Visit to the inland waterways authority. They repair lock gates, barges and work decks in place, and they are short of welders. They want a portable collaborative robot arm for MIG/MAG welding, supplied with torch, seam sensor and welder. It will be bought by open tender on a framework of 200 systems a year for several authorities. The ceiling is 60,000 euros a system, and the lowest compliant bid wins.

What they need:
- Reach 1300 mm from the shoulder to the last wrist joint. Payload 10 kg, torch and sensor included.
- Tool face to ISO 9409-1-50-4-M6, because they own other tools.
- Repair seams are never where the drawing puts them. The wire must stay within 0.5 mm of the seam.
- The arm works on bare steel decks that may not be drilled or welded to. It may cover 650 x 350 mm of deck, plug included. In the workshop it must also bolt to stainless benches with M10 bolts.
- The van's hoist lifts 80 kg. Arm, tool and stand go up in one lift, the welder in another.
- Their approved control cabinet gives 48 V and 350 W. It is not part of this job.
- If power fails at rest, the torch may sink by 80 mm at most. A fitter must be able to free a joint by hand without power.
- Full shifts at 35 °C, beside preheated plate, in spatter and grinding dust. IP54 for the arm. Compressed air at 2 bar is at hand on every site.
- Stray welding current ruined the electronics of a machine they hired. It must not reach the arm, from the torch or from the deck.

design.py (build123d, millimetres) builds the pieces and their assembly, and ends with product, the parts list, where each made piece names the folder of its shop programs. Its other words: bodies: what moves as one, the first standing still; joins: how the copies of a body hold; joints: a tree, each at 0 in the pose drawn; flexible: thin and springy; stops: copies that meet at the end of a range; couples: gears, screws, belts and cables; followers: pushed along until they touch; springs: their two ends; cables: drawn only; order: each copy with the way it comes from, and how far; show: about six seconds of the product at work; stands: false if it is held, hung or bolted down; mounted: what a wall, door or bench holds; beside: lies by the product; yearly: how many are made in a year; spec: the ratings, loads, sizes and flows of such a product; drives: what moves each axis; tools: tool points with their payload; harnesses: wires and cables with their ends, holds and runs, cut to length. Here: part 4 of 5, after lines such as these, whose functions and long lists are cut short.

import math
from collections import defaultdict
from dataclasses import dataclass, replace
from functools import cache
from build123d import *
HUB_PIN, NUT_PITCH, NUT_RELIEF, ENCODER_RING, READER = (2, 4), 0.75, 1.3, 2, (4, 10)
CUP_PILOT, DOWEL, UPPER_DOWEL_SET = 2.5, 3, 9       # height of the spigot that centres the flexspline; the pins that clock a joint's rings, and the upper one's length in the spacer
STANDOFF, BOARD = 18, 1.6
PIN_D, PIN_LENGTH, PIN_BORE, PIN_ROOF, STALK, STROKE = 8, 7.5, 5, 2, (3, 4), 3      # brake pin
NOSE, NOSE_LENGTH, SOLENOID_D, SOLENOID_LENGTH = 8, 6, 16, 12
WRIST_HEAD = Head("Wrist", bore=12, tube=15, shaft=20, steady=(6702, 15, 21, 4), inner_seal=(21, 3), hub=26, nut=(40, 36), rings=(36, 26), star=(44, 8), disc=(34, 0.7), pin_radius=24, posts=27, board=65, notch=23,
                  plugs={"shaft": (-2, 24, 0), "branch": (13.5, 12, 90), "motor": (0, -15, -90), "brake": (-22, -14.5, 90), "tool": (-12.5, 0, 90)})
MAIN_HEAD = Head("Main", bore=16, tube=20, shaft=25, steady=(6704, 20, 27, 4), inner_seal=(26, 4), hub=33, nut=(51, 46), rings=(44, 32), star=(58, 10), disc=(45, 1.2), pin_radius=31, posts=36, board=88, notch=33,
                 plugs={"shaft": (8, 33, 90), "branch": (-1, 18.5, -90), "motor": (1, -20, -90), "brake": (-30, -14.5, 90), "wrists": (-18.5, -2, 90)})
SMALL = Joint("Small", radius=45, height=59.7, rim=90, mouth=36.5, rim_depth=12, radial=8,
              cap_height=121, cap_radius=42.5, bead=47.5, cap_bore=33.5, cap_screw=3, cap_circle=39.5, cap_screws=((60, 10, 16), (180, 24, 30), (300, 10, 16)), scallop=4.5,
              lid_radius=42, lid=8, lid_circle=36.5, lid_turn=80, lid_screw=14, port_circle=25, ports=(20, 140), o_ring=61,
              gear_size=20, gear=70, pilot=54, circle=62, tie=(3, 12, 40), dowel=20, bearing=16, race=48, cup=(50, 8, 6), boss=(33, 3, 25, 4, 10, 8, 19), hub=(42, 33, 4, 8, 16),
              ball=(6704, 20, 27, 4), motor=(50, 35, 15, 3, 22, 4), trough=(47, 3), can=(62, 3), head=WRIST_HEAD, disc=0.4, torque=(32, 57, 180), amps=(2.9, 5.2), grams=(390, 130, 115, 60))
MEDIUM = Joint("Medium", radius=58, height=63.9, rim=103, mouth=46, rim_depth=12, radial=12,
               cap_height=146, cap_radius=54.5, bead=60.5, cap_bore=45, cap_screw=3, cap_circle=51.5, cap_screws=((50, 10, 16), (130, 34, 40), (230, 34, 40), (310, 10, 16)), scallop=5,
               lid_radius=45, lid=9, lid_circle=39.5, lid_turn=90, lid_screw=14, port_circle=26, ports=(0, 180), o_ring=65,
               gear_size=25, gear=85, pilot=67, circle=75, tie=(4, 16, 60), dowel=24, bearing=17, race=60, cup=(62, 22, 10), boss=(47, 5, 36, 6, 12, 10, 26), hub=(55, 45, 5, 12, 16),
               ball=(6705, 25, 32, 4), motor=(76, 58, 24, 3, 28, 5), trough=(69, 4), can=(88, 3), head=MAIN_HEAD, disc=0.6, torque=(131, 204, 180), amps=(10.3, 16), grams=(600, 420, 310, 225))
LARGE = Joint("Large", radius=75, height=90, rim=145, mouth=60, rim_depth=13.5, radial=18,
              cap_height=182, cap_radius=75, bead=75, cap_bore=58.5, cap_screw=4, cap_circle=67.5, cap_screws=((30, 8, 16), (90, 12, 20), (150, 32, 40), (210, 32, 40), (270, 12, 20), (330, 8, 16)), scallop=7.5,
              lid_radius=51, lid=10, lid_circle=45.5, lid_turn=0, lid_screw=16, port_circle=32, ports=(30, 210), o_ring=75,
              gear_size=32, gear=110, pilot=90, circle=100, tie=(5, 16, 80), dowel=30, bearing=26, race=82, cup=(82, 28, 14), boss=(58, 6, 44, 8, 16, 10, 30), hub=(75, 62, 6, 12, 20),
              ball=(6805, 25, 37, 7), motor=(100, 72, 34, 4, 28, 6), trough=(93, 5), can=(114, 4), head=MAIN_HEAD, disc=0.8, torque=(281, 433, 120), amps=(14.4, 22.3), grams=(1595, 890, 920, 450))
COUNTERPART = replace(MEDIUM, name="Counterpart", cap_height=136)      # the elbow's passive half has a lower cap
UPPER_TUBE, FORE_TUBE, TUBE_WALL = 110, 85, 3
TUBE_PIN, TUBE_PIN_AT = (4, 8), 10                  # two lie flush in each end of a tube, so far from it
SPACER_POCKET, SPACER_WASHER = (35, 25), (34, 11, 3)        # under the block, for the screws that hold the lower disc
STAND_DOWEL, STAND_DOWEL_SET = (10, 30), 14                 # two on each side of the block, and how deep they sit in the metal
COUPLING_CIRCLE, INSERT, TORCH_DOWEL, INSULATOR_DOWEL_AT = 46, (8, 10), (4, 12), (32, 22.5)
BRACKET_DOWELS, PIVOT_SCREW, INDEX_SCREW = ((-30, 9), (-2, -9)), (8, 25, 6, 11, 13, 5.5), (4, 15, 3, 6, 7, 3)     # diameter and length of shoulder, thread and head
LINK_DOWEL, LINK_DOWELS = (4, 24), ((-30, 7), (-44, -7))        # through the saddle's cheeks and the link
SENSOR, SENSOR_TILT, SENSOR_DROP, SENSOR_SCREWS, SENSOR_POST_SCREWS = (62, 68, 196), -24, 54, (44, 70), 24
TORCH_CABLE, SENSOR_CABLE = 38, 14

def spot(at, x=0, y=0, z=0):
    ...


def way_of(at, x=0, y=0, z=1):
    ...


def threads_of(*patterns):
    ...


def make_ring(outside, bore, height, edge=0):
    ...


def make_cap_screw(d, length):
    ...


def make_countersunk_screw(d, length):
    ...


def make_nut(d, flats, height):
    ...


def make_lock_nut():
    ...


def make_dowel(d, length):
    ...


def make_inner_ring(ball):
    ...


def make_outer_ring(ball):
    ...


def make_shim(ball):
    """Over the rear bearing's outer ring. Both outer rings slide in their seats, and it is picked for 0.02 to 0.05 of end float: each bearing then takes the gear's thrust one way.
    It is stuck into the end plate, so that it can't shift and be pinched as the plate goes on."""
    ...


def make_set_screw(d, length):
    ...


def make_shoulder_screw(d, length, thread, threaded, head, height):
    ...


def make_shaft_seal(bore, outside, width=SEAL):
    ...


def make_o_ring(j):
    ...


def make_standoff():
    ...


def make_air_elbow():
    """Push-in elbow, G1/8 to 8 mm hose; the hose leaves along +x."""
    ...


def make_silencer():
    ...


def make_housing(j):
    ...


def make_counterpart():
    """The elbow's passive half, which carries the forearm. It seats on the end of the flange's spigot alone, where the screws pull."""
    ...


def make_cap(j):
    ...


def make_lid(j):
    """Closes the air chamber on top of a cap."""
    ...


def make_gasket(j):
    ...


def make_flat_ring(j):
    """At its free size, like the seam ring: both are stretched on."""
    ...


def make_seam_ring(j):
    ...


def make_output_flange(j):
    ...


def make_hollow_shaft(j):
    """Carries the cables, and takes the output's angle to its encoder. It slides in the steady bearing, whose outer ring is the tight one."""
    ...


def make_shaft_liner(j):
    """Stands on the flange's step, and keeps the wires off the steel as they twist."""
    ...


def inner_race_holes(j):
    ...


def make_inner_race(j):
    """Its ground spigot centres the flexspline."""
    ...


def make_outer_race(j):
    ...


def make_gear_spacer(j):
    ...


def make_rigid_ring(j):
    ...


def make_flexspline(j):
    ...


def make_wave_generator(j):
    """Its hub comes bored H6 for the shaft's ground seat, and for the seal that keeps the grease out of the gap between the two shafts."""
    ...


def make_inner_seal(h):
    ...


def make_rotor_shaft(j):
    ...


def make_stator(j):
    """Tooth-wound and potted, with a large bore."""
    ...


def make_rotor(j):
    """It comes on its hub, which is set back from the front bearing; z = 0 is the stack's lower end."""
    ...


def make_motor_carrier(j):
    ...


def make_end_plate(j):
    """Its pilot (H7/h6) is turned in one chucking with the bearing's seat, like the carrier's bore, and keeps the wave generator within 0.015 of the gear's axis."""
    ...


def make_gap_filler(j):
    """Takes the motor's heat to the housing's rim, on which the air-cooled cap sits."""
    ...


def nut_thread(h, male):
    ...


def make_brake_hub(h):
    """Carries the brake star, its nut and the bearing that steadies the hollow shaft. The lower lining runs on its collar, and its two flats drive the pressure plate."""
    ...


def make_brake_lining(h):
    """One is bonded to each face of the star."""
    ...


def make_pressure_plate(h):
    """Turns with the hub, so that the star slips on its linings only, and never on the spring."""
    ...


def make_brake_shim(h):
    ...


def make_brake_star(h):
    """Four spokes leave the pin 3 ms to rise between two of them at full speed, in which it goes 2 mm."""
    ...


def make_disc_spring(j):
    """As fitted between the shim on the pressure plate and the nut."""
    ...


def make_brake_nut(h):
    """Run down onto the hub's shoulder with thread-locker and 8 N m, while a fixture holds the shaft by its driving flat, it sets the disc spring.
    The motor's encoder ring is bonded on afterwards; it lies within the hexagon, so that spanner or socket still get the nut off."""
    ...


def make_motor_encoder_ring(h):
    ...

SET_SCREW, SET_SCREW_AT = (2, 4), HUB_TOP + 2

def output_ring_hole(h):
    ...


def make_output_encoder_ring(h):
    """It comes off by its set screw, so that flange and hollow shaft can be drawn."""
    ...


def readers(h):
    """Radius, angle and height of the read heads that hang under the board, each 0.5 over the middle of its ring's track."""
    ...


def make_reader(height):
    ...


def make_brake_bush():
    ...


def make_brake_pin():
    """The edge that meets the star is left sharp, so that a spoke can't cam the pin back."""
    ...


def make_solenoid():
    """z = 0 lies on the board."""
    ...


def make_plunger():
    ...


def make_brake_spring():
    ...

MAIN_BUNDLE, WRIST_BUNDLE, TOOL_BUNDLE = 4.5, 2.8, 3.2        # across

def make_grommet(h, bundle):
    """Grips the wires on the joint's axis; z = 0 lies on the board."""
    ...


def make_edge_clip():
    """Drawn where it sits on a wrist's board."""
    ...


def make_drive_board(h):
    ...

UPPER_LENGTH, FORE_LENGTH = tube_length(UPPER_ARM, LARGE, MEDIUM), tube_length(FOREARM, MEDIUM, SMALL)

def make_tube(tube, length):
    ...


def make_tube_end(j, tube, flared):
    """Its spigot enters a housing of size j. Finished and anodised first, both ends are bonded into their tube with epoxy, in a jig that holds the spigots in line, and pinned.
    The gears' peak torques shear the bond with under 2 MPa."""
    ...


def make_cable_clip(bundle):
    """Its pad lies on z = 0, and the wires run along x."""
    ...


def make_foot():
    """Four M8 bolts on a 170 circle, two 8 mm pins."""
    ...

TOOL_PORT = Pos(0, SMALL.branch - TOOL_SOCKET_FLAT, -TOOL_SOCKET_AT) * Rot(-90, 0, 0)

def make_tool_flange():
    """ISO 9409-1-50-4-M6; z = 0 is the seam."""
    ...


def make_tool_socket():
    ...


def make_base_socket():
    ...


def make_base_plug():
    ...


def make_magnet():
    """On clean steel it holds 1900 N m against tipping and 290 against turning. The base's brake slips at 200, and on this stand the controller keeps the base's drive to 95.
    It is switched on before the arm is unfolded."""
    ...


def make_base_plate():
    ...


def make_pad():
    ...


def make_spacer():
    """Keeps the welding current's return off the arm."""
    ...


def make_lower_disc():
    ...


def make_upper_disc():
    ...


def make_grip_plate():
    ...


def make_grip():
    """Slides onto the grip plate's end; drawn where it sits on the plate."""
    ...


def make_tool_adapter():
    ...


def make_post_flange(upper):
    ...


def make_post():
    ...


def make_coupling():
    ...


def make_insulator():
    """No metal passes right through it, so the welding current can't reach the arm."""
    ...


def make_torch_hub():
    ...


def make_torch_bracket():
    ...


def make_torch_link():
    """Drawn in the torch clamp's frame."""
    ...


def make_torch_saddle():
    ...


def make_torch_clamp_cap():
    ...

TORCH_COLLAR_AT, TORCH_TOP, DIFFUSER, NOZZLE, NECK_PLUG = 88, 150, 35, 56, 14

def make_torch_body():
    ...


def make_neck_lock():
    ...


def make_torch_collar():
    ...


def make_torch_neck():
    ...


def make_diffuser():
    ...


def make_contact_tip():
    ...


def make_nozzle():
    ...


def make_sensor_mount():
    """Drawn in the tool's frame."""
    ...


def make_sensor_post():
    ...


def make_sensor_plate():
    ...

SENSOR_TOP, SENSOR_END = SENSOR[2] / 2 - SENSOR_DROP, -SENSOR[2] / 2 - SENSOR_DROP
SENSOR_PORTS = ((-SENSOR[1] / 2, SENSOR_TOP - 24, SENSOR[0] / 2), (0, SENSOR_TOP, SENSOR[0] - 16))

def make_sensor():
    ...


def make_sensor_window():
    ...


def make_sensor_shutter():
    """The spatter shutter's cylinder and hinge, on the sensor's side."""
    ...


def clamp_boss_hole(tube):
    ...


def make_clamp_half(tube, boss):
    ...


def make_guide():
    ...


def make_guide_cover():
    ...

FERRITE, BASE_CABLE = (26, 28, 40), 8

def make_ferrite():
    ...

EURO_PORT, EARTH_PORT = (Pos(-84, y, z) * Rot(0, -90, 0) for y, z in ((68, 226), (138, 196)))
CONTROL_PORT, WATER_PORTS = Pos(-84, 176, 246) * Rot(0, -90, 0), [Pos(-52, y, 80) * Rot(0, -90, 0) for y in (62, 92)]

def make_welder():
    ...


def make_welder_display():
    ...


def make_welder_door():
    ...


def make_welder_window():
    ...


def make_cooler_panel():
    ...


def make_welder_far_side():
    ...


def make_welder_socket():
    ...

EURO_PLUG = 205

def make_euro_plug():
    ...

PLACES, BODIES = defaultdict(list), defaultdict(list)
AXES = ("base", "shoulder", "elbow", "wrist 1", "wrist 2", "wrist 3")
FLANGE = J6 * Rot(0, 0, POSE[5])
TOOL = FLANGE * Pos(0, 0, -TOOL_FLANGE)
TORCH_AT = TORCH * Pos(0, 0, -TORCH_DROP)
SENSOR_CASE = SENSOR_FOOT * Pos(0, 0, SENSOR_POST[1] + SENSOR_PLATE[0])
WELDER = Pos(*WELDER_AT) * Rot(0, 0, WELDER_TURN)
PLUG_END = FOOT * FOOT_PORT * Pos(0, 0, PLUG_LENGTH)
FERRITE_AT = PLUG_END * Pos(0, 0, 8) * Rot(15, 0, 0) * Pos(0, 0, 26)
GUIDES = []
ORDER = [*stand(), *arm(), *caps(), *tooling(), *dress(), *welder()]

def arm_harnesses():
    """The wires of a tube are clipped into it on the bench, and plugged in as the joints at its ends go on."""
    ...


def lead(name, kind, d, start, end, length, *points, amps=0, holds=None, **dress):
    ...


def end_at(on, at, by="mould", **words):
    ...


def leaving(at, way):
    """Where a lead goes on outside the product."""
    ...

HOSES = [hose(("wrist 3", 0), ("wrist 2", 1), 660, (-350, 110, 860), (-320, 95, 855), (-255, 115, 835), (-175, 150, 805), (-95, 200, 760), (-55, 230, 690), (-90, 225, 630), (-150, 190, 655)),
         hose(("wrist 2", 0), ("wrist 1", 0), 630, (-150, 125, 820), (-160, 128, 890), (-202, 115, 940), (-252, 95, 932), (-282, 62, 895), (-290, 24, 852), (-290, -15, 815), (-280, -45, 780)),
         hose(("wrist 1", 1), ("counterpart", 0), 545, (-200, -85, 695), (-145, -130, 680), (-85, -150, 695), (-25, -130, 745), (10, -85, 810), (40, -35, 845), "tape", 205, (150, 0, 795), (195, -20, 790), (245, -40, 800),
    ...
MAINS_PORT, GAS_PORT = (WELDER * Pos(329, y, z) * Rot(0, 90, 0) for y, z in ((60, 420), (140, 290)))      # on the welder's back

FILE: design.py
# Control box, work clamp, mains plug and gas bottle are left out: their leads end on the floor
LEADS = [lead("base cable", "white 4-core screened cable", BASE_CABLE, end_at("Base socket-1", PLUG_END, "M17 4", drawn="Base plug-1"), leaving((405, -475, 5), (-0.8, 0.6, 0)), 34,
              "ferrite", 560, (20, -255, 180), (90, -285, 130), (190, -335, 70), (300, -400, 15), amps=7, holds={"ferrite": {"by": "Ferrite-1", "at": spot(FERRITE_AT), "along": way_of(FERRITE_AT)}}),
         lead("welder's control cable", "black 7-core screened cable", 11, end_at("Welder-1", WELDER * CONTROL_PORT * Pos(0, 0, 10)), leaving((280, -375, 6), (0.8, 0.5, 0.3)), 550,
              (410, -68, 243), (320, -100, 195), (310, -180, 140), (350, -280, 90), (345, -340, 35), amps=0.5),
         lead("work lead", "black welding cable 70 mm2", 18, end_at("Welder socket-2", WELDER * EARTH_PORT * Pos(0, 0, 2)), leaving((500, -490, 9), (0.6, 0.8, 0)), 620,
              (400, -112, 185), (340, -140, 120), (370, -205, 80), (435, -250, 58), (515, -360, 20), (525, -445, 10), amps=220),       # the welder gives 350 A at 40 % duty and 220 A without end
         lead("mains lead", "black 4x2.5 rubber cable", 12, end_at("Welder-1", MAINS_PORT), leaving((555, -495, 7), (0.3, 0.9, 0)), 1010,
              (1010, -215, 385), (1075, -225, 270), (1030, -262, 150), (885, -305, 40), (710, -328, 8), (595, -405, 7), amps=16),
         lead("gas hose", "black PVC hose 10x5", 10, end_at("Welder-1", GAS_PORT, "fitting"), leaving((880, -480, 6), (0.2, 1, 0)), 580,
              (960, -155, 255), (975, -190, 130), (925, -260, 30), (900, -370, 6)),
         lead("coolant hose", "black braided hose 10x5", 10, end_at("Euro plug-1", WELDER * EURO_PORT * Pos(0, -21, 55) * Rot(90, 0, 0)), end_at("Welder-1", WELDER * WATER_PORTS[0] * Pos(0, 0, 10), "fitting"), 290,
              (425, -250, 215), (435, -270, 160), (430, -245, 105), (445, -200, 80)),
         lead("coolant return hose", "black braided hose 10x5", 10, end_at("Euro plug-1", WELDER * EURO_PORT * Pos(-21, 0, 70) * Rot(0, -90, 0)), end_at("Welder-1", WELDER * WATER_PORTS[1] * Pos(0, 0, 10), "fitting"), 200,
              (402, -182, 150), (425, -172, 100)),
         lead("sensor's trigger lead", "black 4x0.25 cable", 5, end_at("Tool socket-1", FLANGE * TOOL_PORT * Pos(0, 0, 9), "M8 8"),
              end_at("Seam sensor-1", SENSOR_CASE * Pos(-SENSOR[1] / 2, -50, 12) * Rot(0, -90, 0)), 430,
              *[tuple(spot(TOOL, *p)) for p in ((0, 105, -10), (0, 85, -62), (0, 30, -72), (-4, -32, -74), (5, -62, -92), (35, -55, -108), (65, -55, -100), (115, -80, -115))], amps=0.1)]
HARNESSES = [*arm_harnesses(), *HOSES, *LEADS]


def cable(d, finish, *points):
    """Points are (body, place) or (body, frame); the way at a place is that from its neighbours."""
    places = [Vector(spot(at) if isinstance(at, Location) else at) for _, at in points]
    through = []
    for k, (body, at) in enumerate(points):
        way = (places[min(k + 1, len(places) - 1)] - places[max(k - 1, 0)]).normalized()
        if isinstance(at, Location):
            way = Vector(way_of(at)) * math.copysign(1, way.dot(Vector(way_of(at))))
        through.append([body, list(places[k]), [round(v, 3) for v in way]])
    return {"d": d, "finish": finish, "through": through}


# The torch's hose package (current, gas, coolant and the wire in its liner) slides in four guides; the sensor's 24 V, data and air lines lie under it in the forearm's two, and hang down from the elbow.
LOWER_GUIDE, UPPER_GUIDE = ((body, at) for _, body, at in GUIDES[:2])
(WRIST_GUIDE, ELBOW_GUIDE), SENSOR_GUIDES = ([(body, at * Pos(0, y)) for _, body, at in GUIDES[2:]] for y in (6, 4.5 - TORCH_CABLE / 2 - SENSOR_CABLE / 2))
GATHER = ("forearm", (-150, 10, 675))
SHUTTER_PORTS = [SENSOR_CASE * Pos(-14, SENSOR_END + 70, z) * Rot(-90, 0, 0) for z in (-10, -25)]
CABLES = [cable(TORCH_CABLE, "black fabric", ("tool", TORCH_AT * Pos(0, 0, TORCH_TOP)), ("tool", (-292, 128, 497)), ("forearm", (-198, 30, 630)), WRIST_GUIDE, ("forearm", (30, -32, 815)), ELBOW_GUIDE,
                ("forearm", (230, -80, 860)), ("forearm", (360, -70, 855)), ("forearm", (485, -25, 825)), ("upper arm", (500, 95, 775)), ("upper arm", (400, 250, 800)), ("upper arm", (300, 285, 775)), UPPER_GUIDE, LOWER_GUIDE),
          cable(28, "#3a3c42 rubber", LOWER_GUIDE, ("upper arm", (45, 335, 385)), ("upper arm", (-10, 360, 305)), ("base", (-70, 335, 205)), ("base", (-70, 265, 140)), ("base", (-18, 190, 118)),
                ("base", (65, 115, 130)), ("base", (132, 12, 152)), ("base", (185, -105, 188)), ("base", WELDER * EURO_PORT * Pos(0, 0, EURO_PLUG))),
          cable(5, "#7ab648 plastic", ("tool", SENSOR_CASE * Pos(SENSOR_PORTS[0]) * Rot(0, -90, 0)), ("tool", (-228, 95, 640)), ("tool", (-185, 60, 660)), GATHER),
          cable(4, "#e0b020 plastic", ("tool", SENSOR_CASE * Pos(SENSOR_PORTS[1]) * Rot(-90, 0, 0) * Pos(0, 0, 8)), ("tool", (-175, 130, 640)), GATHER),
          cable(5, "black rubber", ("tool", SHUTTER_PORTS[0]), ("tool", (-292, 88, 590)), ("tool", (-262, 90, 675)), ("tool", (-195, 70, 675)), GATHER),
          cable(5, "black rubber", ("tool", SHUTTER_PORTS[1]), ("tool", (-318, 92, 590)), ("tool", (-292, 108, 680)), ("tool", (-200, 80, 670)), GATHER),
          cable(SENSOR_CABLE, "#2c2e30 plastic", GATHER, *SENSOR_GUIDES, ("forearm", (270, -35, 805)), ("forearm", (365, 15, 740)), ("base", (380, 10, 590)),
                ("base", (345, -55, 380)), ("base", (305, -175, 262)), ("base", (315, -325, 150)), ("base", (335, -435, 10)))]


if __name__ == "__main__":
    assembly = Compound(children=[
        *[at * make_housing(SMALL) for at in PLACES["Small housing"]],  # Small housing
        *[at * make_cap(SMALL) for at in PLACES["Small cap"]],  # Small cap
        *[at * make_lid(SMALL) for at in PLACES["Small lid"]],  # Small lid
        *[at * make_gasket(SMALL) for at in PLACES["Small gasket"]],  # Small gasket
        *[at * make_seam_ring(SMALL) for at in PLACES["Small seam ring"]],  # Small seam ring
        *[at * make_flat_ring(SMALL) for at in PLACES["Small flat ring"]],  # Small flat ring
        *[at * make_flat_ring(SMALL) for at in PLACES["Small dark flat ring"]],  # Small dark flat ring
        *[at * make_flat_ring(SMALL) for at in PLACES["Small bright flat ring"]],  # Small bright flat ring
        *[at * make_output_flange(SMALL) for at in PLACES["Small output flange"]],  # Small output flange
        *[at * make_hollow_shaft(SMALL) for at in PLACES["Small hollow shaft"]],  # Small hollow shaft
        *[at * make_shaft_liner(SMALL) for at in PLACES["Small shaft liner"]],  # Small shaft liner
        *[at * make_rotor_shaft(SMALL) for at in PLACES["Small rotor shaft"]],  # Small rotor shaft
        *[at * make_gear_spacer(SMALL) for at in PLACES["Small gear spacer"]],  # Small gear spacer
        *[at * make_motor_carrier(SMALL) for at in PLACES["Small motor carrier"]],  # Small motor carrier
        *[at * make_end_plate(SMALL) for at in PLACES["Small end plate"]],  # Small end plate
        *[at * make_inner_race(SMALL) for at in PLACES["Small output bearing inner ring"]],  # Small output bearing inner ring
        *[at * make_outer_race(SMALL) for at in PLACES["Small output bearing outer ring"]],  # Small output bearing outer ring
        *[at * make_flexspline(SMALL) for at in PLACES["Small flexspline"]],  # Small flexspline
        *[at * make_rigid_ring(SMALL) for at in PLACES["Small circular spline"]],  # Small circular spline
        *[at * make_wave_generator(SMALL) for at in PLACES["Small wave generator"]],  # Small wave generator
        *[at * make_stator(SMALL) for at in PLACES["Small stator"]],  # Small stator
        *[at * make_rotor(SMALL) for at in PLACES["Small rotor"]],  # Small rotor
        *[at * make_shaft_seal(SMALL.hub[0], SMALL.pilot) for at in PLACES["Small output seal"]],  # Small output seal
        *[at * make_disc_spring(SMALL) for at in PLACES["Small disc spring"]],  # Small disc spring
        *[at * make_shim(SMALL.ball) for at in PLACES["Small bearing shim"]],  # Small bearing shim
        *[at * make_o_ring(SMALL) for at in PLACES["Small lid O-ring"]],  # Small lid O-ring
        *[at * make_inner_ring(LARGE.head.steady) for at in PLACES["Bearing 6704 inner ring"]],  # Bearing 6704 inner ring
        *[at * make_outer_ring(LARGE.head.steady) for at in PLACES["Bearing 6704 outer ring"]],  # Bearing 6704 outer ring
        *[at * make_inner_ring(SMALL.head.steady) for at in PLACES["Bearing 6702 inner ring"]],  # Bearing 6702 inner ring
        *[at * make_outer_ring(SMALL.head.steady) for at in PLACES["Bearing 6702 outer ring"]],  # Bearing 6702 outer ring
        *[at * make_housing(MEDIUM) for at in PLACES["Medium housing"]],  # Medium housing
        *[at * make_cap(MEDIUM) for at in PLACES["Medium cap"]],  # Medium cap
        *[at * make_lid(MEDIUM) for at in PLACES["Medium lid"]],  # Medium lid
        *[at * make_gasket(MEDIUM) for at in PLACES["Medium gasket"]],  # Medium gasket
        *[at * make_seam_ring(MEDIUM) for at in PLACES["Medium seam ring"]],  # Medium seam ring
        *[at * make_flat_ring(MEDIUM) for at in PLACES["Medium dark flat ring"]],  # Medium dark flat ring
        *[at * make_output_flange(MEDIUM) for at in PLACES["Medium output flange"]],  # Medium output flange
        *[at * make_hollow_shaft(MEDIUM) for at in PLACES["Medium hollow shaft"]],  # Medium hollow shaft
        *[at * make_shaft_liner(MEDIUM) for at in PLACES["Medium shaft liner"]],  # Medium shaft liner
        *[at * make_rotor_shaft(MEDIUM) for at in PLACES["Medium rotor shaft"]],  # Medium rotor shaft
        *[at * make_gear_spacer(MEDIUM) for at in PLACES["Medium gear spacer"]],  # Medium gear spacer
        *[at * make_motor_carrier(MEDIUM) for at in PLACES["Medium motor carrier"]],  # Medium motor carrier
        *[at * make_end_plate(MEDIUM) for at in PLACES["Medium end plate"]],  # Medium end plate
        *[at * make_inner_race(MEDIUM) for at in PLACES["Medium output bearing inner ring"]],  # Medium output bearing inner ring
        *[at * make_outer_race(MEDIUM) for at in PLACES["Medium output bearing outer ring"]],  # Medium output bearing outer ring
        *[at * make_flexspline(MEDIUM) for at in PLACES["Medium flexspline"]],  # Medium flexspline
        *[at * make_rigid_ring(MEDIUM) for at in PLACES["Medium circular spline"]],  # Medium circular spline
        *[at * make_wave_generator(MEDIUM) for at in PLACES["Medium wave generator"]],  # Medium wave generator
        *[at * make_stator(MEDIUM) for at in PLACES["Medium stator"]],  # Medium stator
        *[at * make_rotor(MEDIUM) for at in PLACES["Medium rotor"]],  # Medium rotor
        *[at * make_shaft_seal(MEDIUM.hub[0], MEDIUM.pilot) for at in PLACES["Medium output seal"]],  # Medium output seal
        *[at * make_disc_spring(MEDIUM) for at in PLACES["Medium disc spring"]],  # Medium disc spring
        *[at * make_shim(MEDIUM.ball) for at in PLACES["Medium bearing shim"]],  # Medium bearing shim
        *[at * make_gap_filler(MEDIUM) for at in PLACES["Medium gap filler"]],  # Medium gap filler
        *[at * make_o_ring(MEDIUM) for at in PLACES["Medium lid O-ring"]],  # Medium lid O-ring
        *[at * make_inner_ring(MEDIUM.ball) for at in PLACES["Bearing 6705 inner ring"]],  # Bearing 6705 inner ring
        *[at * make_outer_ring(MEDIUM.ball) for at in PLACES["Bearing 6705 outer ring"]],  # Bearing 6705 outer ring
        *[at * make_housing(LARGE) for at in PLACES["Large housing"]],  # Large housing
        *[at * make_cap(LARGE) for at in PLACES["Large cap"]],  # Large cap
        *[at * make_lid(LARGE) for at in PLACES["Large lid"]],  # Large lid
        *[at * make_gasket(LARGE) for at in PLACES["Large gasket"]],  # Large gasket
        *[at * make_seam_ring(LARGE) for at in PLACES["Large seam ring"]],  # Large seam ring
        *[at * make_flat_ring(LARGE) for at in PLACES["Large flat ring"]],  # Large flat ring
        *[at * make_flat_ring(LARGE) for at in PLACES["Large dark flat ring"]],  # Large dark flat ring
        *[at * make_flat_ring(LARGE) for at in PLACES["Large bright flat ring"]],  # Large bright flat ring
        *[at * make_output_flange(LARGE) for at in PLACES["Large output flange"]],  # Large output flange
        *[at * make_hollow_shaft(LARGE) for at in PLACES["Large hollow shaft"]],  # Large hollow shaft
        *[at * make_shaft_liner(LARGE) for at in PLACES["Large shaft liner"]],  # Large shaft liner
        *[at * make_rotor_shaft(LARGE) for at in PLACES["Large rotor shaft"]],  # Large rotor shaft
        *[at * make_gear_spacer(LARGE) for at in PLACES["Large gear spacer"]],  # Large gear spacer
        *[at * make_motor_carrier(LARGE) for at in PLACES["Large motor carrier"]],  # Large motor carrier
        *[at * make_end_plate(LARGE) for at in PLACES["Large end plate"]],  # Large end plate
        *[at * make_inner_race(LARGE) for at in PLACES["Large output bearing inner ring"]],  # Large output bearing inner ring
        *[at * make_outer_race(LARGE) for at in PLACES["Large output bearing outer ring"]],  # Large output bearing outer ring
        *[at * make_flexspline(LARGE) for at in PLACES["Large flexspline"]],  # Large flexspline
        *[at * make_rigid_ring(LARGE) for at in PLACES["Large circular spline"]],  # Large circular spline
        *[at * make_wave_generator(LARGE) for at in PLACES["Large wave generator"]],  # Large wave generator
        *[at * make_stator(LARGE) for at in PLACES["Large stator"]],  # Large stator
        *[at * make_rotor(LARGE) for at in PLACES["Large rotor"]],  # Large rotor
        *[at * make_shaft_seal(LARGE.hub[0], LARGE.pilot) for at in PLACES["Large output seal"]],  # Large output seal
        *[at * make_disc_spring(LARGE) for at in PLACES["Large disc spring"]],  # Large disc spring
        *[at * make_shim(LARGE.ball) for at in PLACES["Large bearing shim"]],  # Large bearing shim
        *[at * make_gap_filler(LARGE) for at in PLACES["Large gap filler"]],  # Large gap filler
        *[at * make_o_ring(LARGE) for at in PLACES["Large lid O-ring"]],  # Large lid O-ring
        *[at * make_inner_ring(LARGE.ball) for at in PLACES["Bearing 6805 inner ring"]],  # Bearing 6805 inner ring
        *[at * make_outer_ring(LARGE.ball) for at in PLACES["Bearing 6805 outer ring"]],  # Bearing 6805 outer ring
        *[at * make_brake_hub(WRIST_HEAD) for at in PLACES["Wrist brake hub"]],  # Wrist brake hub
        *[at * make_brake_nut(WRIST_HEAD) for at in PLACES["Wrist brake nut"]],  # Wrist brake nut
        *[at * make_brake_star(WRIST_HEAD) for at in PLACES["Wrist brake star"]],  # Wrist brake star
        *[at * make_brake_lining(WRIST_HEAD) for at in PLACES["Wrist brake lining"]],  # Wrist brake lining
        *[at * make_pressure_plate(WRIST_HEAD) for at in PLACES["Wrist pressure plate"]],  # Wrist pressure plate
        *[at * make_brake_shim(WRIST_HEAD) for at in PLACES["Wrist brake shim"]],  # Wrist brake shim
        *[at * make_drive_board(WRIST_HEAD) for at in PLACES["Wrist drive board"]],  # Wrist drive board
        *[at * make_motor_encoder_ring(WRIST_HEAD) for at in PLACES["Wrist motor encoder ring"]],  # Wrist motor encoder ring
        *[at * make_output_encoder_ring(WRIST_HEAD) for at in PLACES["Wrist output encoder ring"]],  # Wrist output encoder ring
        *[at * make_shaft_seal(WRIST_HEAD.shaft, WRIST_HEAD.shaft + 7) for at in PLACES["Wrist motor seal"]],  # Wrist motor seal
        *[at * make_inner_seal(WRIST_HEAD) for at in PLACES["Wrist inner seal"]],  # Wrist inner seal
        *[at * make_brake_hub(MAIN_HEAD) for at in PLACES["Main brake hub"]],  # Main brake hub
        *[at * make_brake_nut(MAIN_HEAD) for at in PLACES["Main brake nut"]],  # Main brake nut
        *[at * make_brake_star(MAIN_HEAD) for at in PLACES["Main brake star"]],  # Main brake star
        *[at * make_brake_lining(MAIN_HEAD) for at in PLACES["Main brake lining"]],  # Main brake lining
        *[at * make_pressure_plate(MAIN_HEAD) for at in PLACES["Main pressure plate"]],  # Main pressure plate
        *[at * make_brake_shim(MAIN_HEAD) for at in PLACES["Main brake shim"]],  # Main brake shim
        *[at * make_drive_board(MAIN_HEAD) for at in PLACES["Main drive board"]],  # Main drive board
        *[at * make_motor_encoder_ring(MAIN_HEAD) for at in PLACES["Main motor encoder ring"]],  # Main motor encoder ring
        *[at * make_output_encoder_ring(MAIN_HEAD) for at in PLACES["Main output encoder ring"]],  # Main output encoder ring
        *[at * make_shaft_seal(MAIN_HEAD.shaft, MAIN_HEAD.shaft + 7) for at in PLACES["Main motor seal"]],  # Main motor seal
        *[at * make_inner_seal(MAIN_HEAD) for at in PLACES["Main inner seal"]],  # Main inner seal
        *[at * make_reader(readers(WRIST_HEAD)[0][2]) for at in PLACES["Motor encoder reader"]],  # Motor encoder reader
        *[at * make_reader(readers(WRIST_HEAD)[1][2]) for at in PLACES["Output encoder reader"]],  # Output encoder reader
        *[at * make_standoff() for at in PLACES["Standoff"]],  # Standoff
        *[at * make_solenoid() for at in PLACES["Brake solenoid"]],  # Brake solenoid
        *[at * make_plunger() for at in PLACES["Brake plunger"]],  # Brake plunger
        *[at * make_nut(NOSE, 13, 4) for at in PLACES["Solenoid nut"]],  # Solenoid nut
        *[at * make_brake_bush() for at in PLACES["Brake bush"]],  # Brake bush
        *[at * make_brake_pin() for at in PLACES["Brake pin"]],  # Brake pin
        *[at * make_brake_spring() for at in PLACES["Brake spring"]],  # Brake spring
        *[at * make_cap(COUNTERPART) for at in PLACES["Counterpart cap"]],  # Counterpart cap
        *[at * make_counterpart() for at in PLACES["Elbow counterpart"]],  # Elbow counterpart
        *[at * make_tube(UPPER_TUBE, UPPER_LENGTH) for at in PLACES["Upper arm tube"]],  # Upper arm tube
        *[at * make_tube_end(LARGE, UPPER_TUBE, True) for at in PLACES["Upper arm root"]],  # Upper arm root
        *[at * make_tube_end(MEDIUM, UPPER_TUBE, False) for at in PLACES["Upper arm end"]],  # Upper arm end
        *[at * make_clamp_half(UPPER_TUBE, True) for at in PLACES["Upper arm clamp with boss"]],  # Upper arm clamp with boss
        *[at * make_clamp_half(UPPER_TUBE, False) for at in PLACES["Upper arm clamp"]],  # Upper arm clamp
        *[at * make_tube(FORE_TUBE, FORE_LENGTH) for at in PLACES["Forearm tube"]],  # Forearm tube
        *[at * make_tube_end(MEDIUM, FORE_TUBE, True) for at in PLACES["Forearm root"]],  # Forearm root
        *[at * make_tube_end(SMALL, FORE_TUBE, False) for at in PLACES["Forearm end"]],  # Forearm end
        *[at * make_clamp_half(FORE_TUBE, True) for at in PLACES["Forearm clamp with boss"]],  # Forearm clamp with boss
        *[at * make_clamp_half(FORE_TUBE, False) for at in PLACES["Forearm clamp"]],  # Forearm clamp
        *[at * make_foot() for at in PLACES["Foot"]],  # Foot
        *[at * make_tool_flange() for at in PLACES["Tool flange"]],  # Tool flange
        *[at * make_base_plate() for at in PLACES["Base plate"]],  # Base plate
        *[at * make_pad() for at in PLACES["Plate pad"]],  # Plate pad
        *[at * make_spacer() for at in PLACES["Spacer block"]],  # Spacer block
        *[at * make_lower_disc() for at in PLACES["Lower disc"]],  # Lower disc
        *[at * make_upper_disc() for at in PLACES["Upper disc"]],  # Upper disc
        *[at * make_grip_plate() for at in PLACES["Grip plate"]],  # Grip plate
        *[at * make_grip() for at in PLACES["Grip"]],  # Grip
        *[at * make_tool_adapter() for at in PLACES["Tool adapter"]],  # Tool adapter
        *[at * make_post() for at in PLACES["Extension tube"]],  # Extension tube
        *[at * make_coupling() for at in PLACES["Coupling disc"]],  # Coupling disc
        *[at * make_insulator() for at in PLACES["Insulator"]],  # Insulator
        *[at * make_torch_hub() for at in PLACES["Torch hub"]],  # Torch hub
        *[at * make_torch_bracket() for at in PLACES["Torch bracket"]],  # Torch bracket
        *[at * make_torch_link() for at in PLACES["Torch link"]],  # Torch link
        *[at * make_torch_saddle() for at in PLACES["Torch saddle"]],  # Torch saddle
        *[at * make_torch_clamp_cap() for at in PLACES["Torch clamp cap"]],  # Torch clamp cap
        *[at * make_sensor_mount() for at in PLACES["Sensor mount"]],  # Sensor mount
        *[at * make_sensor_post() for at in PLACES["Sensor post"]],  # Sensor post
        *[at * make_sensor_plate() for at in PLACES["Sensor plate"]],  # Sensor plate
        *[at * make_guide() for at in PLACES["Cable guide"]],  # Cable guide
        *[at * make_guide_cover() for at in PLACES["Guide cover"]],  # Guide cover
        *[at * make_post_flange(True) for at in PLACES["Extension upper flange"]],  # Extension upper flange
        *[at * make_post_flange(False) for at in PLACES["Extension lower flange"]],  # Extension lower flange
        *[at * make_magnet() for at in PLACES["Magnet"]],  # Magnet
        *[at * make_dowel(8, 24) for at in PLACES["Foot pin"]],  # Foot pin
        *[at * make_dowel(6, 12) for at in PLACES["Tool pin"]],  # Tool pin
        *[at * make_shoulder_screw(*INDEX_SCREW) for at in PLACES["Index pin"]],  # Index pin
        *[at * make_shoulder_screw(*PIVOT_SCREW) for at in PLACES["Pivot screw"]],  # Pivot screw
        *[at * make_nut(5, 8, 4.7) for at in PLACES["Nut M5"]],  # Nut M5
        *[at * make_nut(6, 10, 5.2) for at in PLACES["Nut M6"]],  # Nut M6
        *[at * make_ring(INSERT[0], 5, INSERT[1]) for at in PLACES["Threaded insert"]],  # Threaded insert
        *[at * make_dowel(*TORCH_DOWEL) for at in PLACES["Dowel 4x12"]],  # Dowel 4x12

        *[at * make_dowel(DOWEL, 8) for at in PLACES["Dowel 3x8"]],  # Dowel 3x8
        *[at * make_dowel(DOWEL, SMALL.dowel) for at in PLACES["Dowel 3x20"]],  # Dowel 3x20
        *[at * make_dowel(DOWEL, MEDIUM.dowel) for at in PLACES["Dowel 3x24"]],  # Dowel 3x24
        *[at * make_dowel(DOWEL, LARGE.dowel) for at in PLACES["Dowel 3x30"]],  # Dowel 3x30
        *[at * make_dowel(*HUB_PIN) for at in PLACES["Dowel 2x4"]],  # Dowel 2x4
        *[at * make_dowel(*TUBE_PIN) for at in PLACES["Dowel 4x8"]],  # Dowel 4x8
        *[at * make_dowel(*LINK_DOWEL) for at in PLACES["Dowel 4x24"]],  # Dowel 4x24
        *[at * make_dowel(*STAND_DOWEL) for at in PLACES["Dowel 10x30"]],  # Dowel 10x30
        *[at * make_set_screw(*SET_SCREW) for at in PLACES["Set screw M2x4"]],  # Set screw M2x4
        *[at * make_ring(10, 5.3, 1) for at in PLACES["Washer M5"]],  # Washer M5
        *[at * make_ring(20, 10.5, 2) for at in PLACES["Washer M10"]],  # Washer M10
        *[at * make_ring(*SPACER_WASHER) for at in PLACES["Large washer M10"]],  # Large washer M10
        *[at * make_ring(16, 8.4, 1.6) for at in PLACES["Washer M8"]],  # Washer M8
        *[at * make_lock_nut() for at in PLACES["Lock nut M6"]],  # Lock nut M6
        *[at * make_base_socket() for at in PLACES["Base socket"]],  # Base socket
        *[at * make_base_plug() for at in PLACES["Base plug"]],  # Base plug
        *[at * make_ferrite() for at in PLACES["Ferrite"]],  # Ferrite
        *[at * make_cable_clip(MAIN_BUNDLE) for at in PLACES["Main clip"]],  # Main clip
        *[at * make_cable_clip(WRIST_BUNDLE) for at in PLACES["Wrist clip"]],  # Wrist clip
        *[at * make_cable_clip(TOOL_BUNDLE) for at in PLACES["Tool clip"]],  # Tool clip
        *[at * make_edge_clip() for at in PLACES["Edge clip"]],  # Edge clip
        *[at * make_grommet(MAIN_HEAD, MAIN_BUNDLE) for at in PLACES["Main grommet"]],  # Main grommet
        *[at * make_grommet(MAIN_HEAD, WRIST_BUNDLE) for at in PLACES["Elbow grommet"]],  # Elbow grommet
        *[at * make_grommet(WRIST_HEAD, WRIST_BUNDLE) for at in PLACES["Wrist grommet"]],  # Wrist grommet
        *[at * make_grommet(WRIST_HEAD, TOOL_BUNDLE) for at in PLACES["Tool grommet"]],  # Tool grommet
        *[at * make_tool_socket() for at in PLACES["Tool socket"]],  # Tool socket
        *[at * make_air_elbow() for at in PLACES["Air elbow"]],  # Air elbow
        *[at * make_silencer() for at in PLACES["Silencer"]],  # Silencer
        *[at * make_torch_body() for at in PLACES["Torch body"]],  # Torch body
        *[at * make_neck_lock() for at in PLACES["Torch neck lock"]],  # Torch neck lock
        *[at * make_torch_collar() for at in PLACES["Torch collar"]],  # Torch collar
        *[at * make_torch_neck() for at in PLACES["Torch neck"]],  # Torch neck
        *[at * make_diffuser() for at in PLACES["Torch diffuser"]],  # Torch diffuser
        *[at * make_contact_tip() for at in PLACES["Contact tip"]],  # Contact tip
        *[at * make_nozzle() for at in PLACES["Gas nozzle"]],  # Gas nozzle
        *[at * make_sensor() for at in PLACES["Seam sensor"]],  # Seam sensor
        *[at * make_sensor_window() for at in PLACES["Sensor window"]],  # Sensor window
        *[at * make_sensor_shutter() for at in PLACES["Sensor shutter"]],  # Sensor shutter
        *[at * make_welder() for at in PLACES["Welder"]],  # Welder
        *[at * make_welder_door() for at in PLACES["Welder door"]],  # Welder door
        *[at * make_welder_window() for at in PLACES["Welder window"]],  # Welder window
        *[at * make_cooler_panel() for at in PLACES["Cooler panel"]],  # Cooler panel
        *[at * make_welder_far_side() for at in PLACES["Welder far side"]],  # Welder far side
        *[at * make_welder_display() for at in PLACES["Welder display"]],  # Welder display
        *[at * make_welder_socket() for at in PLACES["Welder socket"]],  # Welder socket
        *[at * make_euro_plug() for at in PLACES["Euro plug"]],  # Euro plug
        *[at * make_countersunk_screw(4, 10) for at in PLACES["Countersunk screw M4x10"]],  # Countersunk screw M4x10
        *[at * make_countersunk_screw(5, 16) for at in PLACES["Countersunk screw M5x16"]],  # Countersunk screw M5x16
        *[at * make_countersunk_screw(6, 14) for at in PLACES["Countersunk screw M6x14"]],  # Countersunk screw M6x14
        *[at * make_countersunk_screw(6, 20) for at in PLACES["Countersunk screw M6x20"]],  # Countersunk screw M6x20
        *[at * make_countersunk_screw(6, 60) for at in PLACES["Countersunk screw M6x60"]],  # Countersunk screw M6x60
        *[at * make_cap_screw(3, 6) for at in PLACES["Screw M3x6"]],  # Screw M3x6
        *[at * make_cap_screw(3, 12) for at in PLACES["Screw M3x12"]],  # Screw M3x12
        *[at * make_cap_screw(3, 16) for at in PLACES["Screw M3x16"]],  # Screw M3x16
        *[at * make_cap_screw(3, 30) for at in PLACES["Screw M3x30"]],  # Screw M3x30
        *[at * make_cap_screw(3, 40) for at in PLACES["Screw M3x40"]],  # Screw M3x40
        *[at * make_cap_screw(4, 8) for at in PLACES["Screw M4x8"]],  # Screw M4x8
        *[at * make_cap_screw(4, 10) for at in PLACES["Screw M4x10"]],  # Screw M4x10
        *[at * make_cap_screw(4, 12) for at in PLACES["Screw M4x12"]],  # Screw M4x12
        *[at * make_cap_screw(4, 14) for at in PLACES["Screw M4x14"]],  # Screw M4x14
        *[at * make_cap_screw(4, 16) for at in PLACES["Screw M4x16"]],  # Screw M4x16
        *[at * make_cap_screw(4, 20) for at in PLACES["Screw M4x20"]],  # Screw M4x20
        *[at * make_cap_screw(4, 25) for at in PLACES["Screw M4x25"]],  # Screw M4x25
        *[at * make_cap_screw(4, 40) for at in PLACES["Screw M4x40"]],  # Screw M4x40
        *[at * make_cap_screw(4, 60) for at in PLACES["Screw M4x60"]],  # Screw M4x60
        *[at * make_cap_screw(5, 8) for at in PLACES["Screw M5x8"]],  # Screw M5x8
        *[at * make_cap_screw(5, 10) for at in PLACES["Screw M5x10"]],  # Screw M5x10
        *[at * make_cap_screw(5, 12) for at in PLACES["Screw M5x12"]],  # Screw M5x12
        *[at * make_cap_screw(5, 14) for at in PLACES["Screw M5x14"]],  # Screw M5x14
        *[at * make_cap_screw(5, 16) for at in PLACES["Screw M5x16"]],  # Screw M5x16
        *[at * make_cap_screw(5, 20) for at in PLACES["Screw M5x20"]],  # Screw M5x20
        *[at * make_cap_screw(5, 25) for at in PLACES["Screw M5x25"]],  # Screw M5x25
        *[at * make_cap_screw(5, 80) for at in PLACES["Screw M5x80"]],  # Screw M5x80
        *[at * make_cap_screw(6, 12) for at in PLACES["Screw M6x12"]],  # Screw M6x12
        *[at * make_cap_screw(6, 16) for at in PLACES["Screw M6x16"]],  # Screw M6x16
        *[at * make_cap_screw(6, 20) for at in PLACES["Screw M6x20"]],  # Screw M6x20
        *[at * make_cap_screw(6, 35) for at in PLACES["Screw M6x35"]],  # Screw M6x35
        *[at * make_cap_screw(8, 16) for at in PLACES["Screw M8x16"]],  # Screw M8x16
        *[at * make_cap_screw(8, 25) for at in PLACES["Screw M8x25"]],  # Screw M8x25
        *[at * make_cap_screw(8, 35) for at in PLACES["Screw M8x35"]],  # Screw M8x35
        *[at * make_cap_screw(8, 40) for at in PLACES["Screw M8x40"]],  # Screw M8x40
        *[at * make_cap_screw(10, 60) for at in PLACES["Screw M10x60"]],  # Screw M10x60
    ])

APPROACH = (-23, -76, 80, 53, -9, 8)
FILLET = ((-23, -88, 93, 55, -9, 8), (-13, -77, 73, 45, -16, 0), (-2, -72, 63, 37, -23, -8), (9, -70, 59, 31, -30, -18), (20, -72, 62, 26, -36, -28))
CORNER = ((32, -64, 63, 32, 0, 1), (32, -38, 41, 12, 0, 1), (32, -30, 49, 18, 0, 1), (32, -39, 84, 44, 0, 1))
SHOW = [*[{"move": dict(zip(AXES, angles)), "seconds": seconds, "steady": seconds < 0.5} for path, seconds in (([APPROACH], 1.2), (FILLET, 0.4), (CORNER, 0.4), ([(0,) * 6], 1.1)) for angles in path],
        {"move": {f"{axis} brake": STROKE for axis in AXES}, "seconds": 0.2}]

ALUMINIUM, CASTING, SHAFT_STEEL, NBR = "aluminium 6061-T6", "aluminium A356", "alloy steel 42CrMo4", "rubber NBR"
GREY, BLUE, BLACK, BRIGHT, ORANGE = "#5b6064 paint", "#4a78b8 anodised", "#232528 anodised", "aluminium", "#d8561c plastic"

product = {
    "name": "Collaborative welding robot arm",
    "yearly": 200,
    "pieces": {
        "Small housing": {"folder": "small_housing", "material": CASTING, "finish": GREY},
        "Small cap": {"folder": "small_cap", "material": ALUMINIUM, "finish": BLUE},
        "Small lid": {"folder": "small_lid", "material": ALUMINIUM, "finish": BLUE},
        "Small gasket": {"folder": "small_gasket", "material": "foam", "finish": "black rubber"},
        "Small seam ring": {"folder": "small_seam_ring", "material": NBR, "finish": "black rubber"},
        "Small flat ring": {"folder": "small_flat_ring", "material": NBR, "finish": "#5b6064 plastic"},
        "Small dark flat ring": {"folder": "small_flat_ring", "material": NBR, "finish": "#2f3236 plastic"},
        "Small bright flat ring": {"folder": "small_flat_ring", "material": NBR, "finish": "#b9bab6 plastic"},
        "Small output flange": {"folder": "small_output_flange", "material": "aluminium 7075-T6", "finish": BRIGHT},
        "Small hollow shaft": {"folder": "small_hollow_shaft", "material": SHAFT_STEEL, "finish": "blackened steel"},
        "Small shaft liner": {"bought": "thin-wall PTFE tube 12x11, 93 long", "finish": "white plastic", "material": "PTFE"},
        "Small rotor shaft": {"folder": "small_rotor_shaft", "material": SHAFT_STEEL, "finish": "blackened steel"},
        "Small gear spacer": {"folder": "small_gear_spacer", "material": ALUMINIUM, "finish": BRIGHT},
        "Small motor carrier": {"folder": "small_motor_carrier", "material": ALUMINIUM, "finish": BRIGHT},
        "Small end plate": {"folder": "small_end_plate", "material": ALUMINIUM, "finish": BRIGHT},
        "Small output bearing inner ring": {"bought": "sealed crossed roller bearing 16x70x16, preloaded, with mounting holes and pilots, for a tilting moment of 91 N m", "finish": "steel", "material": "bearing steel 100Cr6", "grams": 183, "threads": threads_of(*inner_race_holes(SMALL))},
        "Small output bearing outer ring": {"bought": "sealed crossed roller bearing 16x70x16, preloaded, with mounting holes and pilots, for a tilting moment of 91 N m", "finish": "steel", "material": "bearing steel 100Cr6", "grams": 207},
        "Small flexspline": {"bought": "strain wave gear set size 20, 100:1, short cup type, 34 N m average, 57 N m repeated peak, 95 N m momentary", "finish": "steel", "material": "alloy steel 42CrMo4", "grams": 26},
        "Small circular spline": {"bought": "strain wave gear set size 20, 100:1, short cup type, 34 N m average, 57 N m repeated peak, 95 N m momentary", "finish": "steel", "material": "alloy steel 42CrMo4", "grams": 55},
        "Small wave generator": {"bought": "strain wave gear set size 20, 100:1, short cup type, 34 N m average, 57 N m repeated peak, 95 N m momentary", "finish": "steel", "material": "alloy steel 42CrMo4", "grams": 49},
        "Small stator": {"bought": "frameless torque motor 50x15, 48 V, 0.43 N m rated at 2.9 A, 0.8 N m peak at 5.2 A", "finish": "copper", "material": "electrical steel M270-35A", "grams": SMALL.grams[2]},
        "Small rotor": {"bought": "frameless torque motor 50x15, 48 V, 0.43 N m rated at 2.9 A, 0.8 N m peak at 5.2 A", "finish": "steel", "material": "mild steel S235", "grams": SMALL.grams[3]},
        "Small output seal": {"bought": "rotary shaft seal 42x54x4 NBR", "finish": "black rubber", "material": "rubber NBR"},
        "Small disc spring": {"bought": "disc spring 34x26.4x0.4, 0.9 free, 46 N at 0.7", "finish": "blackened steel", "material": "spring steel", "flexible": True},
        "Small bearing shim": {"bought": "bearing shim 23x26.6, 0.4 to 0.8 thick in steps of 0.025", "finish": "steel", "material": "spring steel"},
        "Small lid O-ring": {"bought": "ORING 61x2"},
        "Bearing 6704 inner ring": {"bought": "thin-section ball bearing 6704-2RS C3 20x27x4", "finish": "steel", "material": "bearing steel 100Cr6"},
        "Bearing 6704 outer ring": {"bought": "thin-section ball bearing 6704-2RS C3 20x27x4", "finish": "steel", "material": "bearing steel 100Cr6"},
        "Bearing 6702 inner ring": {"bought": "thin-section ball bearing 6702-2RS C3 15x21x4", "finish": "steel", "material": "bearing steel 100Cr6"},
        "Bearing 6702 outer ring": {"bought": "thin-section ball bearing 6702-2RS C3 15x21x4", "finish": "steel", "material": "bearing steel 100Cr6"},
        "Medium housing": {"folder": "medium_housing", "material": CASTING, "finish": GREY},
        "Medium cap": {"folder": "medium_cap", "material": ALUMINIUM, "finish": BLUE},
        "Medium lid": {"folder": "medium_lid", "material": ALUMINIUM, "finish": BLUE},
        "Medium gasket": {"folder": "medium_gasket", "material": "foam", "finish": "black rubber"},
        "Medium seam ring": {"folder": "medium_seam_ring", "material": NBR, "finish": "black rubber"},
        "Medium dark flat ring": {"folder": "medium_flat_ring", "material": NBR, "finish": "#2f3236 plastic"},
        "Medium output flange": {"folder": "medium_output_flange", "material": "aluminium 7075-T6", "finish": BRIGHT},
        "Medium hollow shaft": {"folder": "medium_hollow_shaft", "material": SHAFT_STEEL, "finish": "blackened steel"},
        "Medium shaft liner": {"bought": "thin-wall PTFE tube 16x15, 120 long", "finish": "white plastic", "material": "PTFE"},
        "Medium rotor shaft": {"folder": "medium_rotor_shaft", "material": SHAFT_STEEL, "finish": "blackened steel"},
        "Medium gear spacer": {"folder": "medium_gear_spacer", "material": ALUMINIUM, "finish": BRIGHT},
        "Medium motor carrier": {"folder": "medium_motor_carrier", "material": ALUMINIUM, "finish": BRIGHT},
        "Medium end plate": {"folder": "medium_end_plate", "material": ALUMINIUM, "finish": BRIGHT},
        "Medium output bearing inner ring": {"bought": "sealed crossed roller bearing 21x85x17, preloaded, with mounting holes and pilots, for a tilting moment of 156 N m", "finish": "steel", "material": "bearing steel 100Cr6", "grams": 282, "threads": threads_of(*inner_race_holes(MEDIUM))},
        "Medium output bearing outer ring": {"bought": "sealed crossed roller bearing 21x85x17, preloaded, with mounting holes and pilots, for a tilting moment of 156 N m", "finish": "steel", "material": "bearing steel 100Cr6", "grams": 318},
        "Medium flexspline": {"bought": "strain wave gear set size 25, 100:1, high-torque cup type, 140 N m average, 204 N m repeated peak, 369 N m momentary", "finish": "steel", "material": "alloy steel 42CrMo4", "grams": 84},
        "Medium circular spline": {"bought": "strain wave gear set size 25, 100:1, high-torque cup type, 140 N m average, 204 N m repeated peak, 369 N m momentary", "finish": "steel", "material": "alloy steel 42CrMo4", "grams": 176},
        "Medium wave generator": {"bought": "strain wave gear set size 25, 100:1, high-torque cup type, 140 N m average, 204 N m repeated peak, 369 N m momentary", "finish": "steel", "material": "alloy steel 42CrMo4", "grams": 160},
        "Medium stator": {"bought": "frameless torque motor 76x24, 48 V, 1.75 N m rated at 10.3 A, 2.72 N m peak at 16 A", "finish": "copper", "material": "electrical steel M270-35A", "grams": MEDIUM.grams[2]},
        "Medium rotor": {"bought": "frameless torque motor 76x24, 48 V, 1.75 N m rated at 10.3 A, 2.72 N m peak at 16 A", "finish": "steel", "material": "mild steel S235", "grams": MEDIUM.grams[3]},
        "Medium output seal": {"bought": "rotary shaft seal 55x67x4 NBR", "finish": "black rubber", "material": "rubber NBR"},
        "Medium disc spring": {"bought": "disc spring 45x33.4x0.6, 1.5 free, 150 N at 1.2", "finish": "blackened steel", "material": "spring steel", "flexible": True},
        "Medium bearing shim": {"bought": "bearing shim 28x31.6, 0.4 to 0.8 thick in steps of 0.025", "finish": "steel", "material": "spring steel"},
        "Medium gap filler": {"bought": "heat-conducting gap filler putty, 3.5 W/mK, from a cartridge", "finish": "#8d9bb0 plastic", "material": "silicone", "grams": 6},
        "Medium lid O-ring": {"bought": "ORING 65x2"},
        "Bearing 6705 inner ring": {"bought": "thin-section ball bearing 6705-2RS C3 25x32x4", "finish": "steel", "material": "bearing steel 100Cr6"},
        "Bearing 6705 outer ring": {"bought": "thin-section ball bearing 6705-2RS C3 25x32x4", "finish": "steel", "material": "bearing steel 100Cr6"},
        "Large housing": {"folder": "large_housing", "material": CASTING, "finish": GREY},
        "Large cap": {"folder": "large_cap", "material": ALUMINIUM, "finish": BLUE},
        "Large lid": {"folder": "large_lid", "material": ALUMINIUM, "finish": BLUE},
        "Large gasket": {"folder": "large_gasket", "material": "foam", "finish": "black rubber"},
        "Large seam ring": {"folder": "large_seam_ring", "material": NBR, "finish": "black rubber"},
        "Large flat ring": {"folder": "large_flat_ring", "material": NBR, "finish": "#5b6064 plastic"},
        "Large dark flat ring": {"folder": "large_flat_ring", "material": NBR, "finish": "#2f3236 plastic"},
        "Large bright flat ring": {"folder": "large_flat_ring", "material": NBR, "finish": "#b9bab6 plastic"},
        "Large output flange": {"folder": "large_output_flange", "material": "aluminium 7075-T6", "finish": BRIGHT},
        "Large hollow shaft": {"folder": "large_hollow_shaft", "material": SHAFT_STEEL, "finish": "blackened steel"},
        "Large shaft liner": {"bought": "thin-wall PTFE tube 16x15, 153 long", "finish": "white plastic", "material": "PTFE"},
        "Large rotor shaft": {"folder": "large_rotor_shaft", "material": SHAFT_STEEL, "finish": "blackened steel"},
        "Large gear spacer": {"folder": "large_gear_spacer", "material": ALUMINIUM, "finish": BRIGHT},
        "Large motor carrier": {"folder": "large_motor_carrier", "material": ALUMINIUM, "finish": BRIGHT},
        "Large end plate": {"folder": "large_end_plate", "material": ALUMINIUM, "finish": BRIGHT},
        "Large output bearing inner ring": {"bought": "sealed double-row angular roller bearing 21x110x26, preloaded, with mounting holes and pilots, for a tilting moment of 530 N m", "finish": "steel", "material": "bearing steel 100Cr6", "grams": 749, "threads": threads_of(*inner_race_holes(LARGE))},
        "Large output bearing outer ring": {"bought": "sealed double-row angular roller bearing 21x110x26, preloaded, with mounting holes and pilots, for a tilting moment of 530 N m", "finish": "steel", "material": "bearing steel 100Cr6", "grams": 846},
        "Large flexspline": {"bought": "strain wave gear set size 32, 100:1, high-torque cup type, 281 N m average, 433 N m repeated peak, 841 N m momentary", "finish": "steel", "material": "alloy steel 42CrMo4", "grams": 178},
        "Large circular spline": {"bought": "strain wave gear set size 32, 100:1, high-torque cup type, 281 N m average, 433 N m repeated peak, 841 N m momentary", "finish": "steel", "material": "alloy steel 42CrMo4", "grams": 374},
        "Large wave generator": {"bought": "strain wave gear set size 32, 100:1, high-torque cup type, 281 N m average, 433 N m repeated peak, 841 N m momentary", "finish": "steel", "material": "alloy steel 42CrMo4", "grams": 338},
        "Large stator": {"bought": "frameless torque motor 100x34, 48 V, 3.75 N m rated at 14.4 A, 5.8 N m peak at 22.3 A", "finish": "copper", "material": "electrical steel M270-35A", "grams": LARGE.grams[2]},
        "Large rotor": {"bought": "frameless torque motor 100x34, 48 V, 3.75 N m rated at 14.4 A, 5.8 N m peak at 22.3 A", "finish": "steel", "material": "mild steel S235", "grams": LARGE.grams[3]},
        "Large output seal": {"bought": "rotary shaft seal 75x90x4 NBR", "finish": "black rubber", "material": "rubber NBR"},
        "Large disc spring": {"bought": "disc spring 45x33.4x0.8, 1.6 free, 295 N at 1.2", "finish": "blackened steel", "material": "spring steel", "flexible": True},
        "Large bearing shim": {"bought": "bearing shim 33x36.6, 0.4 to 0.8 thick in steps of 0.025", "finish": "steel", "material": "spring steel"},
        "Large gap filler": {"bought": "heat-conducting gap filler putty, 3.5 W/mK, from a cartridge", "finish": "#8d9bb0 plastic", "material": "silicone", "grams": 10},
        "Large lid O-ring": {"bought": "ORING 75x2"},
        "Bearing 6805 inner ring": {"bought": "BEARING 6805"},
        "Bearing 6805 outer ring": {"bought": "BEARING 6805"},
        "Wrist brake hub": {"folder": "wrist_brake_hub", "material": SHAFT_STEEL, "finish": "blackened steel", "threads": nut_thread(WRIST_HEAD, True)},
        "Wrist brake nut": {"folder": "wrist_brake_nut", "material": SHAFT_STEEL, "finish": "blackened steel", "threads": nut_thread(WRIST_HEAD, False)},
        "Wrist brake star": {"folder": "wrist_brake_star", "material": "steel C45", "finish": "blackened steel"},
        "Wrist brake lining": {"bought": "resin-bonded friction lining 34x27x0.5, friction 0.35 dry on steel", "finish": "#6b5a45 plastic", "material": "phenolic laminate"},
        "Wrist pressure plate": {"folder": "wrist_pressure_plate", "material": "spring steel", "finish": "blackened steel"},
        "Wrist brake shim": {"bought": "shim ring 26.4x34, 0.1 to 0.5 thick in steps of 0.025", "finish": "steel", "material": "spring steel"},
        "Wrist drive board": {"folder": "wrist_drive_board", "material": "FR4", "finish": "green plastic"},
        "Wrist motor encoder ring": {"bought": "axial magnetic encoder ring 36x28x2 on a steel back", "finish": "#4a3b33 plastic", "material": "stainless steel 430", "grams": 5},
        "Wrist output encoder ring": {"bought": "absolute axial magnetic encoder ring 26 mm on a steel hub for a set screw", "finish": "#4a3b33 plastic", "material": "stainless steel 430", "grams": 7, "threads": threads_of(output_ring_hole(WRIST_HEAD))},
        "Wrist motor seal": {"bought": "rotary shaft seal 20x27x4 NBR", "finish": "black rubber", "material": "rubber NBR"},
        "Wrist inner seal": {"bought": "rotary shaft seal 15x21x3 NBR, low friction", "finish": "black rubber", "material": "rubber NBR"},
        "Main brake hub": {"folder": "main_brake_hub", "material": SHAFT_STEEL, "finish": "blackened steel", "threads": nut_thread(MAIN_HEAD, True)},
        "Main brake nut": {"folder": "main_brake_nut", "material": SHAFT_STEEL, "finish": "blackened steel", "threads": nut_thread(MAIN_HEAD, False)},
        "Main brake star": {"folder": "main_brake_star", "material": "steel C45", "finish": "blackened steel"},
        "Main brake lining": {"bought": "resin-bonded friction lining 45x34x0.5, friction 0.35 dry on steel", "finish": "#6b5a45 plastic", "material": "phenolic laminate"},
        "Main pressure plate": {"folder": "main_pressure_plate", "material": "spring steel", "finish": "blackened steel"},
        "Main brake shim": {"bought": "shim ring 33.4x45, 0.1 to 0.5 thick in steps of 0.025", "finish": "steel", "material": "spring steel"},
        "Main drive board": {"folder": "main_drive_board", "material": "FR4", "finish": "green plastic"},
        "Main motor encoder ring": {"bought": "axial magnetic encoder ring 44x36x2 on a steel back", "finish": "#4a3b33 plastic", "material": "stainless steel 430", "grams": 7},
        "Main output encoder ring": {"bought": "absolute axial magnetic encoder ring 32 mm on a steel hub for a set screw", "finish": "#4a3b33 plastic", "material": "stainless steel 430", "grams": 10, "threads": threads_of(output_ring_hole(MAIN_HEAD))},
        "Main motor seal": {"bought": "rotary shaft seal 25x32x4 NBR", "finish": "black rubber", "material": "rubber NBR"},
        "Main inner seal": {"bought": "rotary shaft seal 20x26x4 NBR, low friction", "finish": "black rubber", "material": "rubber NBR"},
        "Motor encoder reader": {"bought": "magnetic encoder read head, 3.3 V, SSI, 5.5 mm, board mounted", "finish": "black plastic", "grams": 1},
        "Output encoder reader": {"bought": "absolute encoder read head, 3.3 V, SSI, 2.5 mm, board mounted", "finish": "black plastic", "grams": 1},
        "Standoff": {"bought": "hexagon standoff M3x18, male and female", "finish": "brass", "material": "brass C360", "grams": 3, "threads": [{"male": True, "d": 3, "pitch": 0.5, "from": [0, 0, 0], "to": [0, 0, -5]}, {"male": False, "d": 3, "pitch": 0.5, "from": [0, 0, STANDOFF], "to": [0, 0, STANDOFF - 8]}]},
        "Brake solenoid": {"bought": "tubular push solenoid 16x12 with through rod and knob, 60 ohm, 4 N at 3 mm stroke with 0.65 A, 9 N closed with 0.15 A, flying leads", "finish": "zinc steel", "material": "mild steel S235", "grams": 16, "threads": [{"male": True, "d": NOSE, "pitch": 0.75, "from": [0, 0, 0], "to": [0, 0, -NOSE_LENGTH]}]},
        "Brake plunger": {"bought": "tubular push solenoid 16x12 with through rod and knob, 60 ohm, 4 N at 3 mm stroke with 0.65 A, 9 N closed with 0.15 A, flying leads", "finish": "steel", "material": "mild steel S235", "grams": 4},
        "Solenoid nut": {"bought": "ISO4035 M8x0.75"},
        "Brake bush": {"folder": "brake_bush", "material": SHAFT_STEEL, "finish": "blackened steel"},
        "Brake pin": {"folder": "brake_pin", "material": SHAFT_STEEL, "finish": "blackened steel"},
        "Brake spring": {"folder": "brake_spring", "material": "stainless steel 304", "finish": "stainless steel"},
        "Counterpart cap": {"folder": "counterpart_cap", "material": ALUMINIUM, "finish": BLUE},
        "Elbow counterpart": {"folder": "elbow_counterpart", "material": CASTING, "finish": GREY},
        "Upper arm tube": {"folder": "upper_arm_tube", "material": ALUMINIUM, "finish": BRIGHT},
        "Upper arm root": {"folder": "upper_arm_root", "material": ALUMINIUM, "finish": BRIGHT},
        "Upper arm end": {"folder": "upper_arm_end", "material": ALUMINIUM, "finish": BRIGHT},
        "Upper arm clamp with boss": {"bought": "two-screw pipe clamp 110 mm with M6 boss, stainless", "finish": "stainless steel", "material": "stainless steel 304", "threads": threads_of(clamp_boss_hole(UPPER_TUBE))},
        "Upper arm clamp": {"bought": "pipe clamp back half 110 mm, stainless", "finish": "stainless steel", "material": "stainless steel 304"},
        "Forearm tube": {"folder": "forearm_tube", "material": ALUMINIUM, "finish": BRIGHT},
        "Forearm root": {"folder": "forearm_root", "material": ALUMINIUM, "finish": BRIGHT},
        "Forearm end": {"folder": "forearm_end", "material": ALUMINIUM, "finish": BRIGHT},
        "Forearm clamp with boss": {"bought": "two-screw pipe clamp 85 mm with M6 boss, stainless", "finish": "stainless steel", "material": "stainless steel 304", "threads": threads_of(clamp_boss_hole(FORE_TUBE))},
        "Forearm clamp": {"bought": "pipe clamp back half 85 mm, stainless", "finish": "stainless steel", "material": "stainless steel 304"},
        "Foot": {"folder": "foot", "material": ALUMINIUM, "finish": BRIGHT},
        "Tool flange": {"folder": "tool_flange", "material": ALUMINIUM, "finish": BRIGHT},
        "Base plate": {"folder": "base_plate", "material": ALUMINIUM, "finish": BLACK},
        "Plate pad": {"folder": "plate_pad", "material": ALUMINIUM, "finish": BLACK},
        "Spacer block": {"folder": "spacer_block", "material": "phenolic laminate", "finish": "#8a6558 plastic"},
        "Lower disc": {"folder": "lower_disc", "material": ALUMINIUM, "finish": BRIGHT},
        "Upper disc": {"folder": "upper_disc", "material": ALUMINIUM, "finish": BRIGHT},
        "Grip plate": {"folder": "grip_plate", "material": ALUMINIUM, "finish": BRIGHT},
        "Grip": {"folder": "grip", "material": "PA12", "finish": "black plastic"},
        "Tool adapter": {"folder": "tool_adapter", "material": ALUMINIUM, "finish": BRIGHT},
        "Extension tube": {"folder": "extension_tube", "material": ALUMINIUM, "finish": BRIGHT},
        "Coupling disc": {"folder": "coupling_disc", "material": ALUMINIUM, "finish": BRIGHT},
        "Insulator": {"folder": "insulator", "material": "phenolic laminate", "finish": "black plastic"},
        "Torch hub": {"folder": "torch_hub", "material": ALUMINIUM, "finish": BRIGHT},
        "Torch bracket": {"folder": "torch_bracket", "material": ALUMINIUM, "finish": BRIGHT},
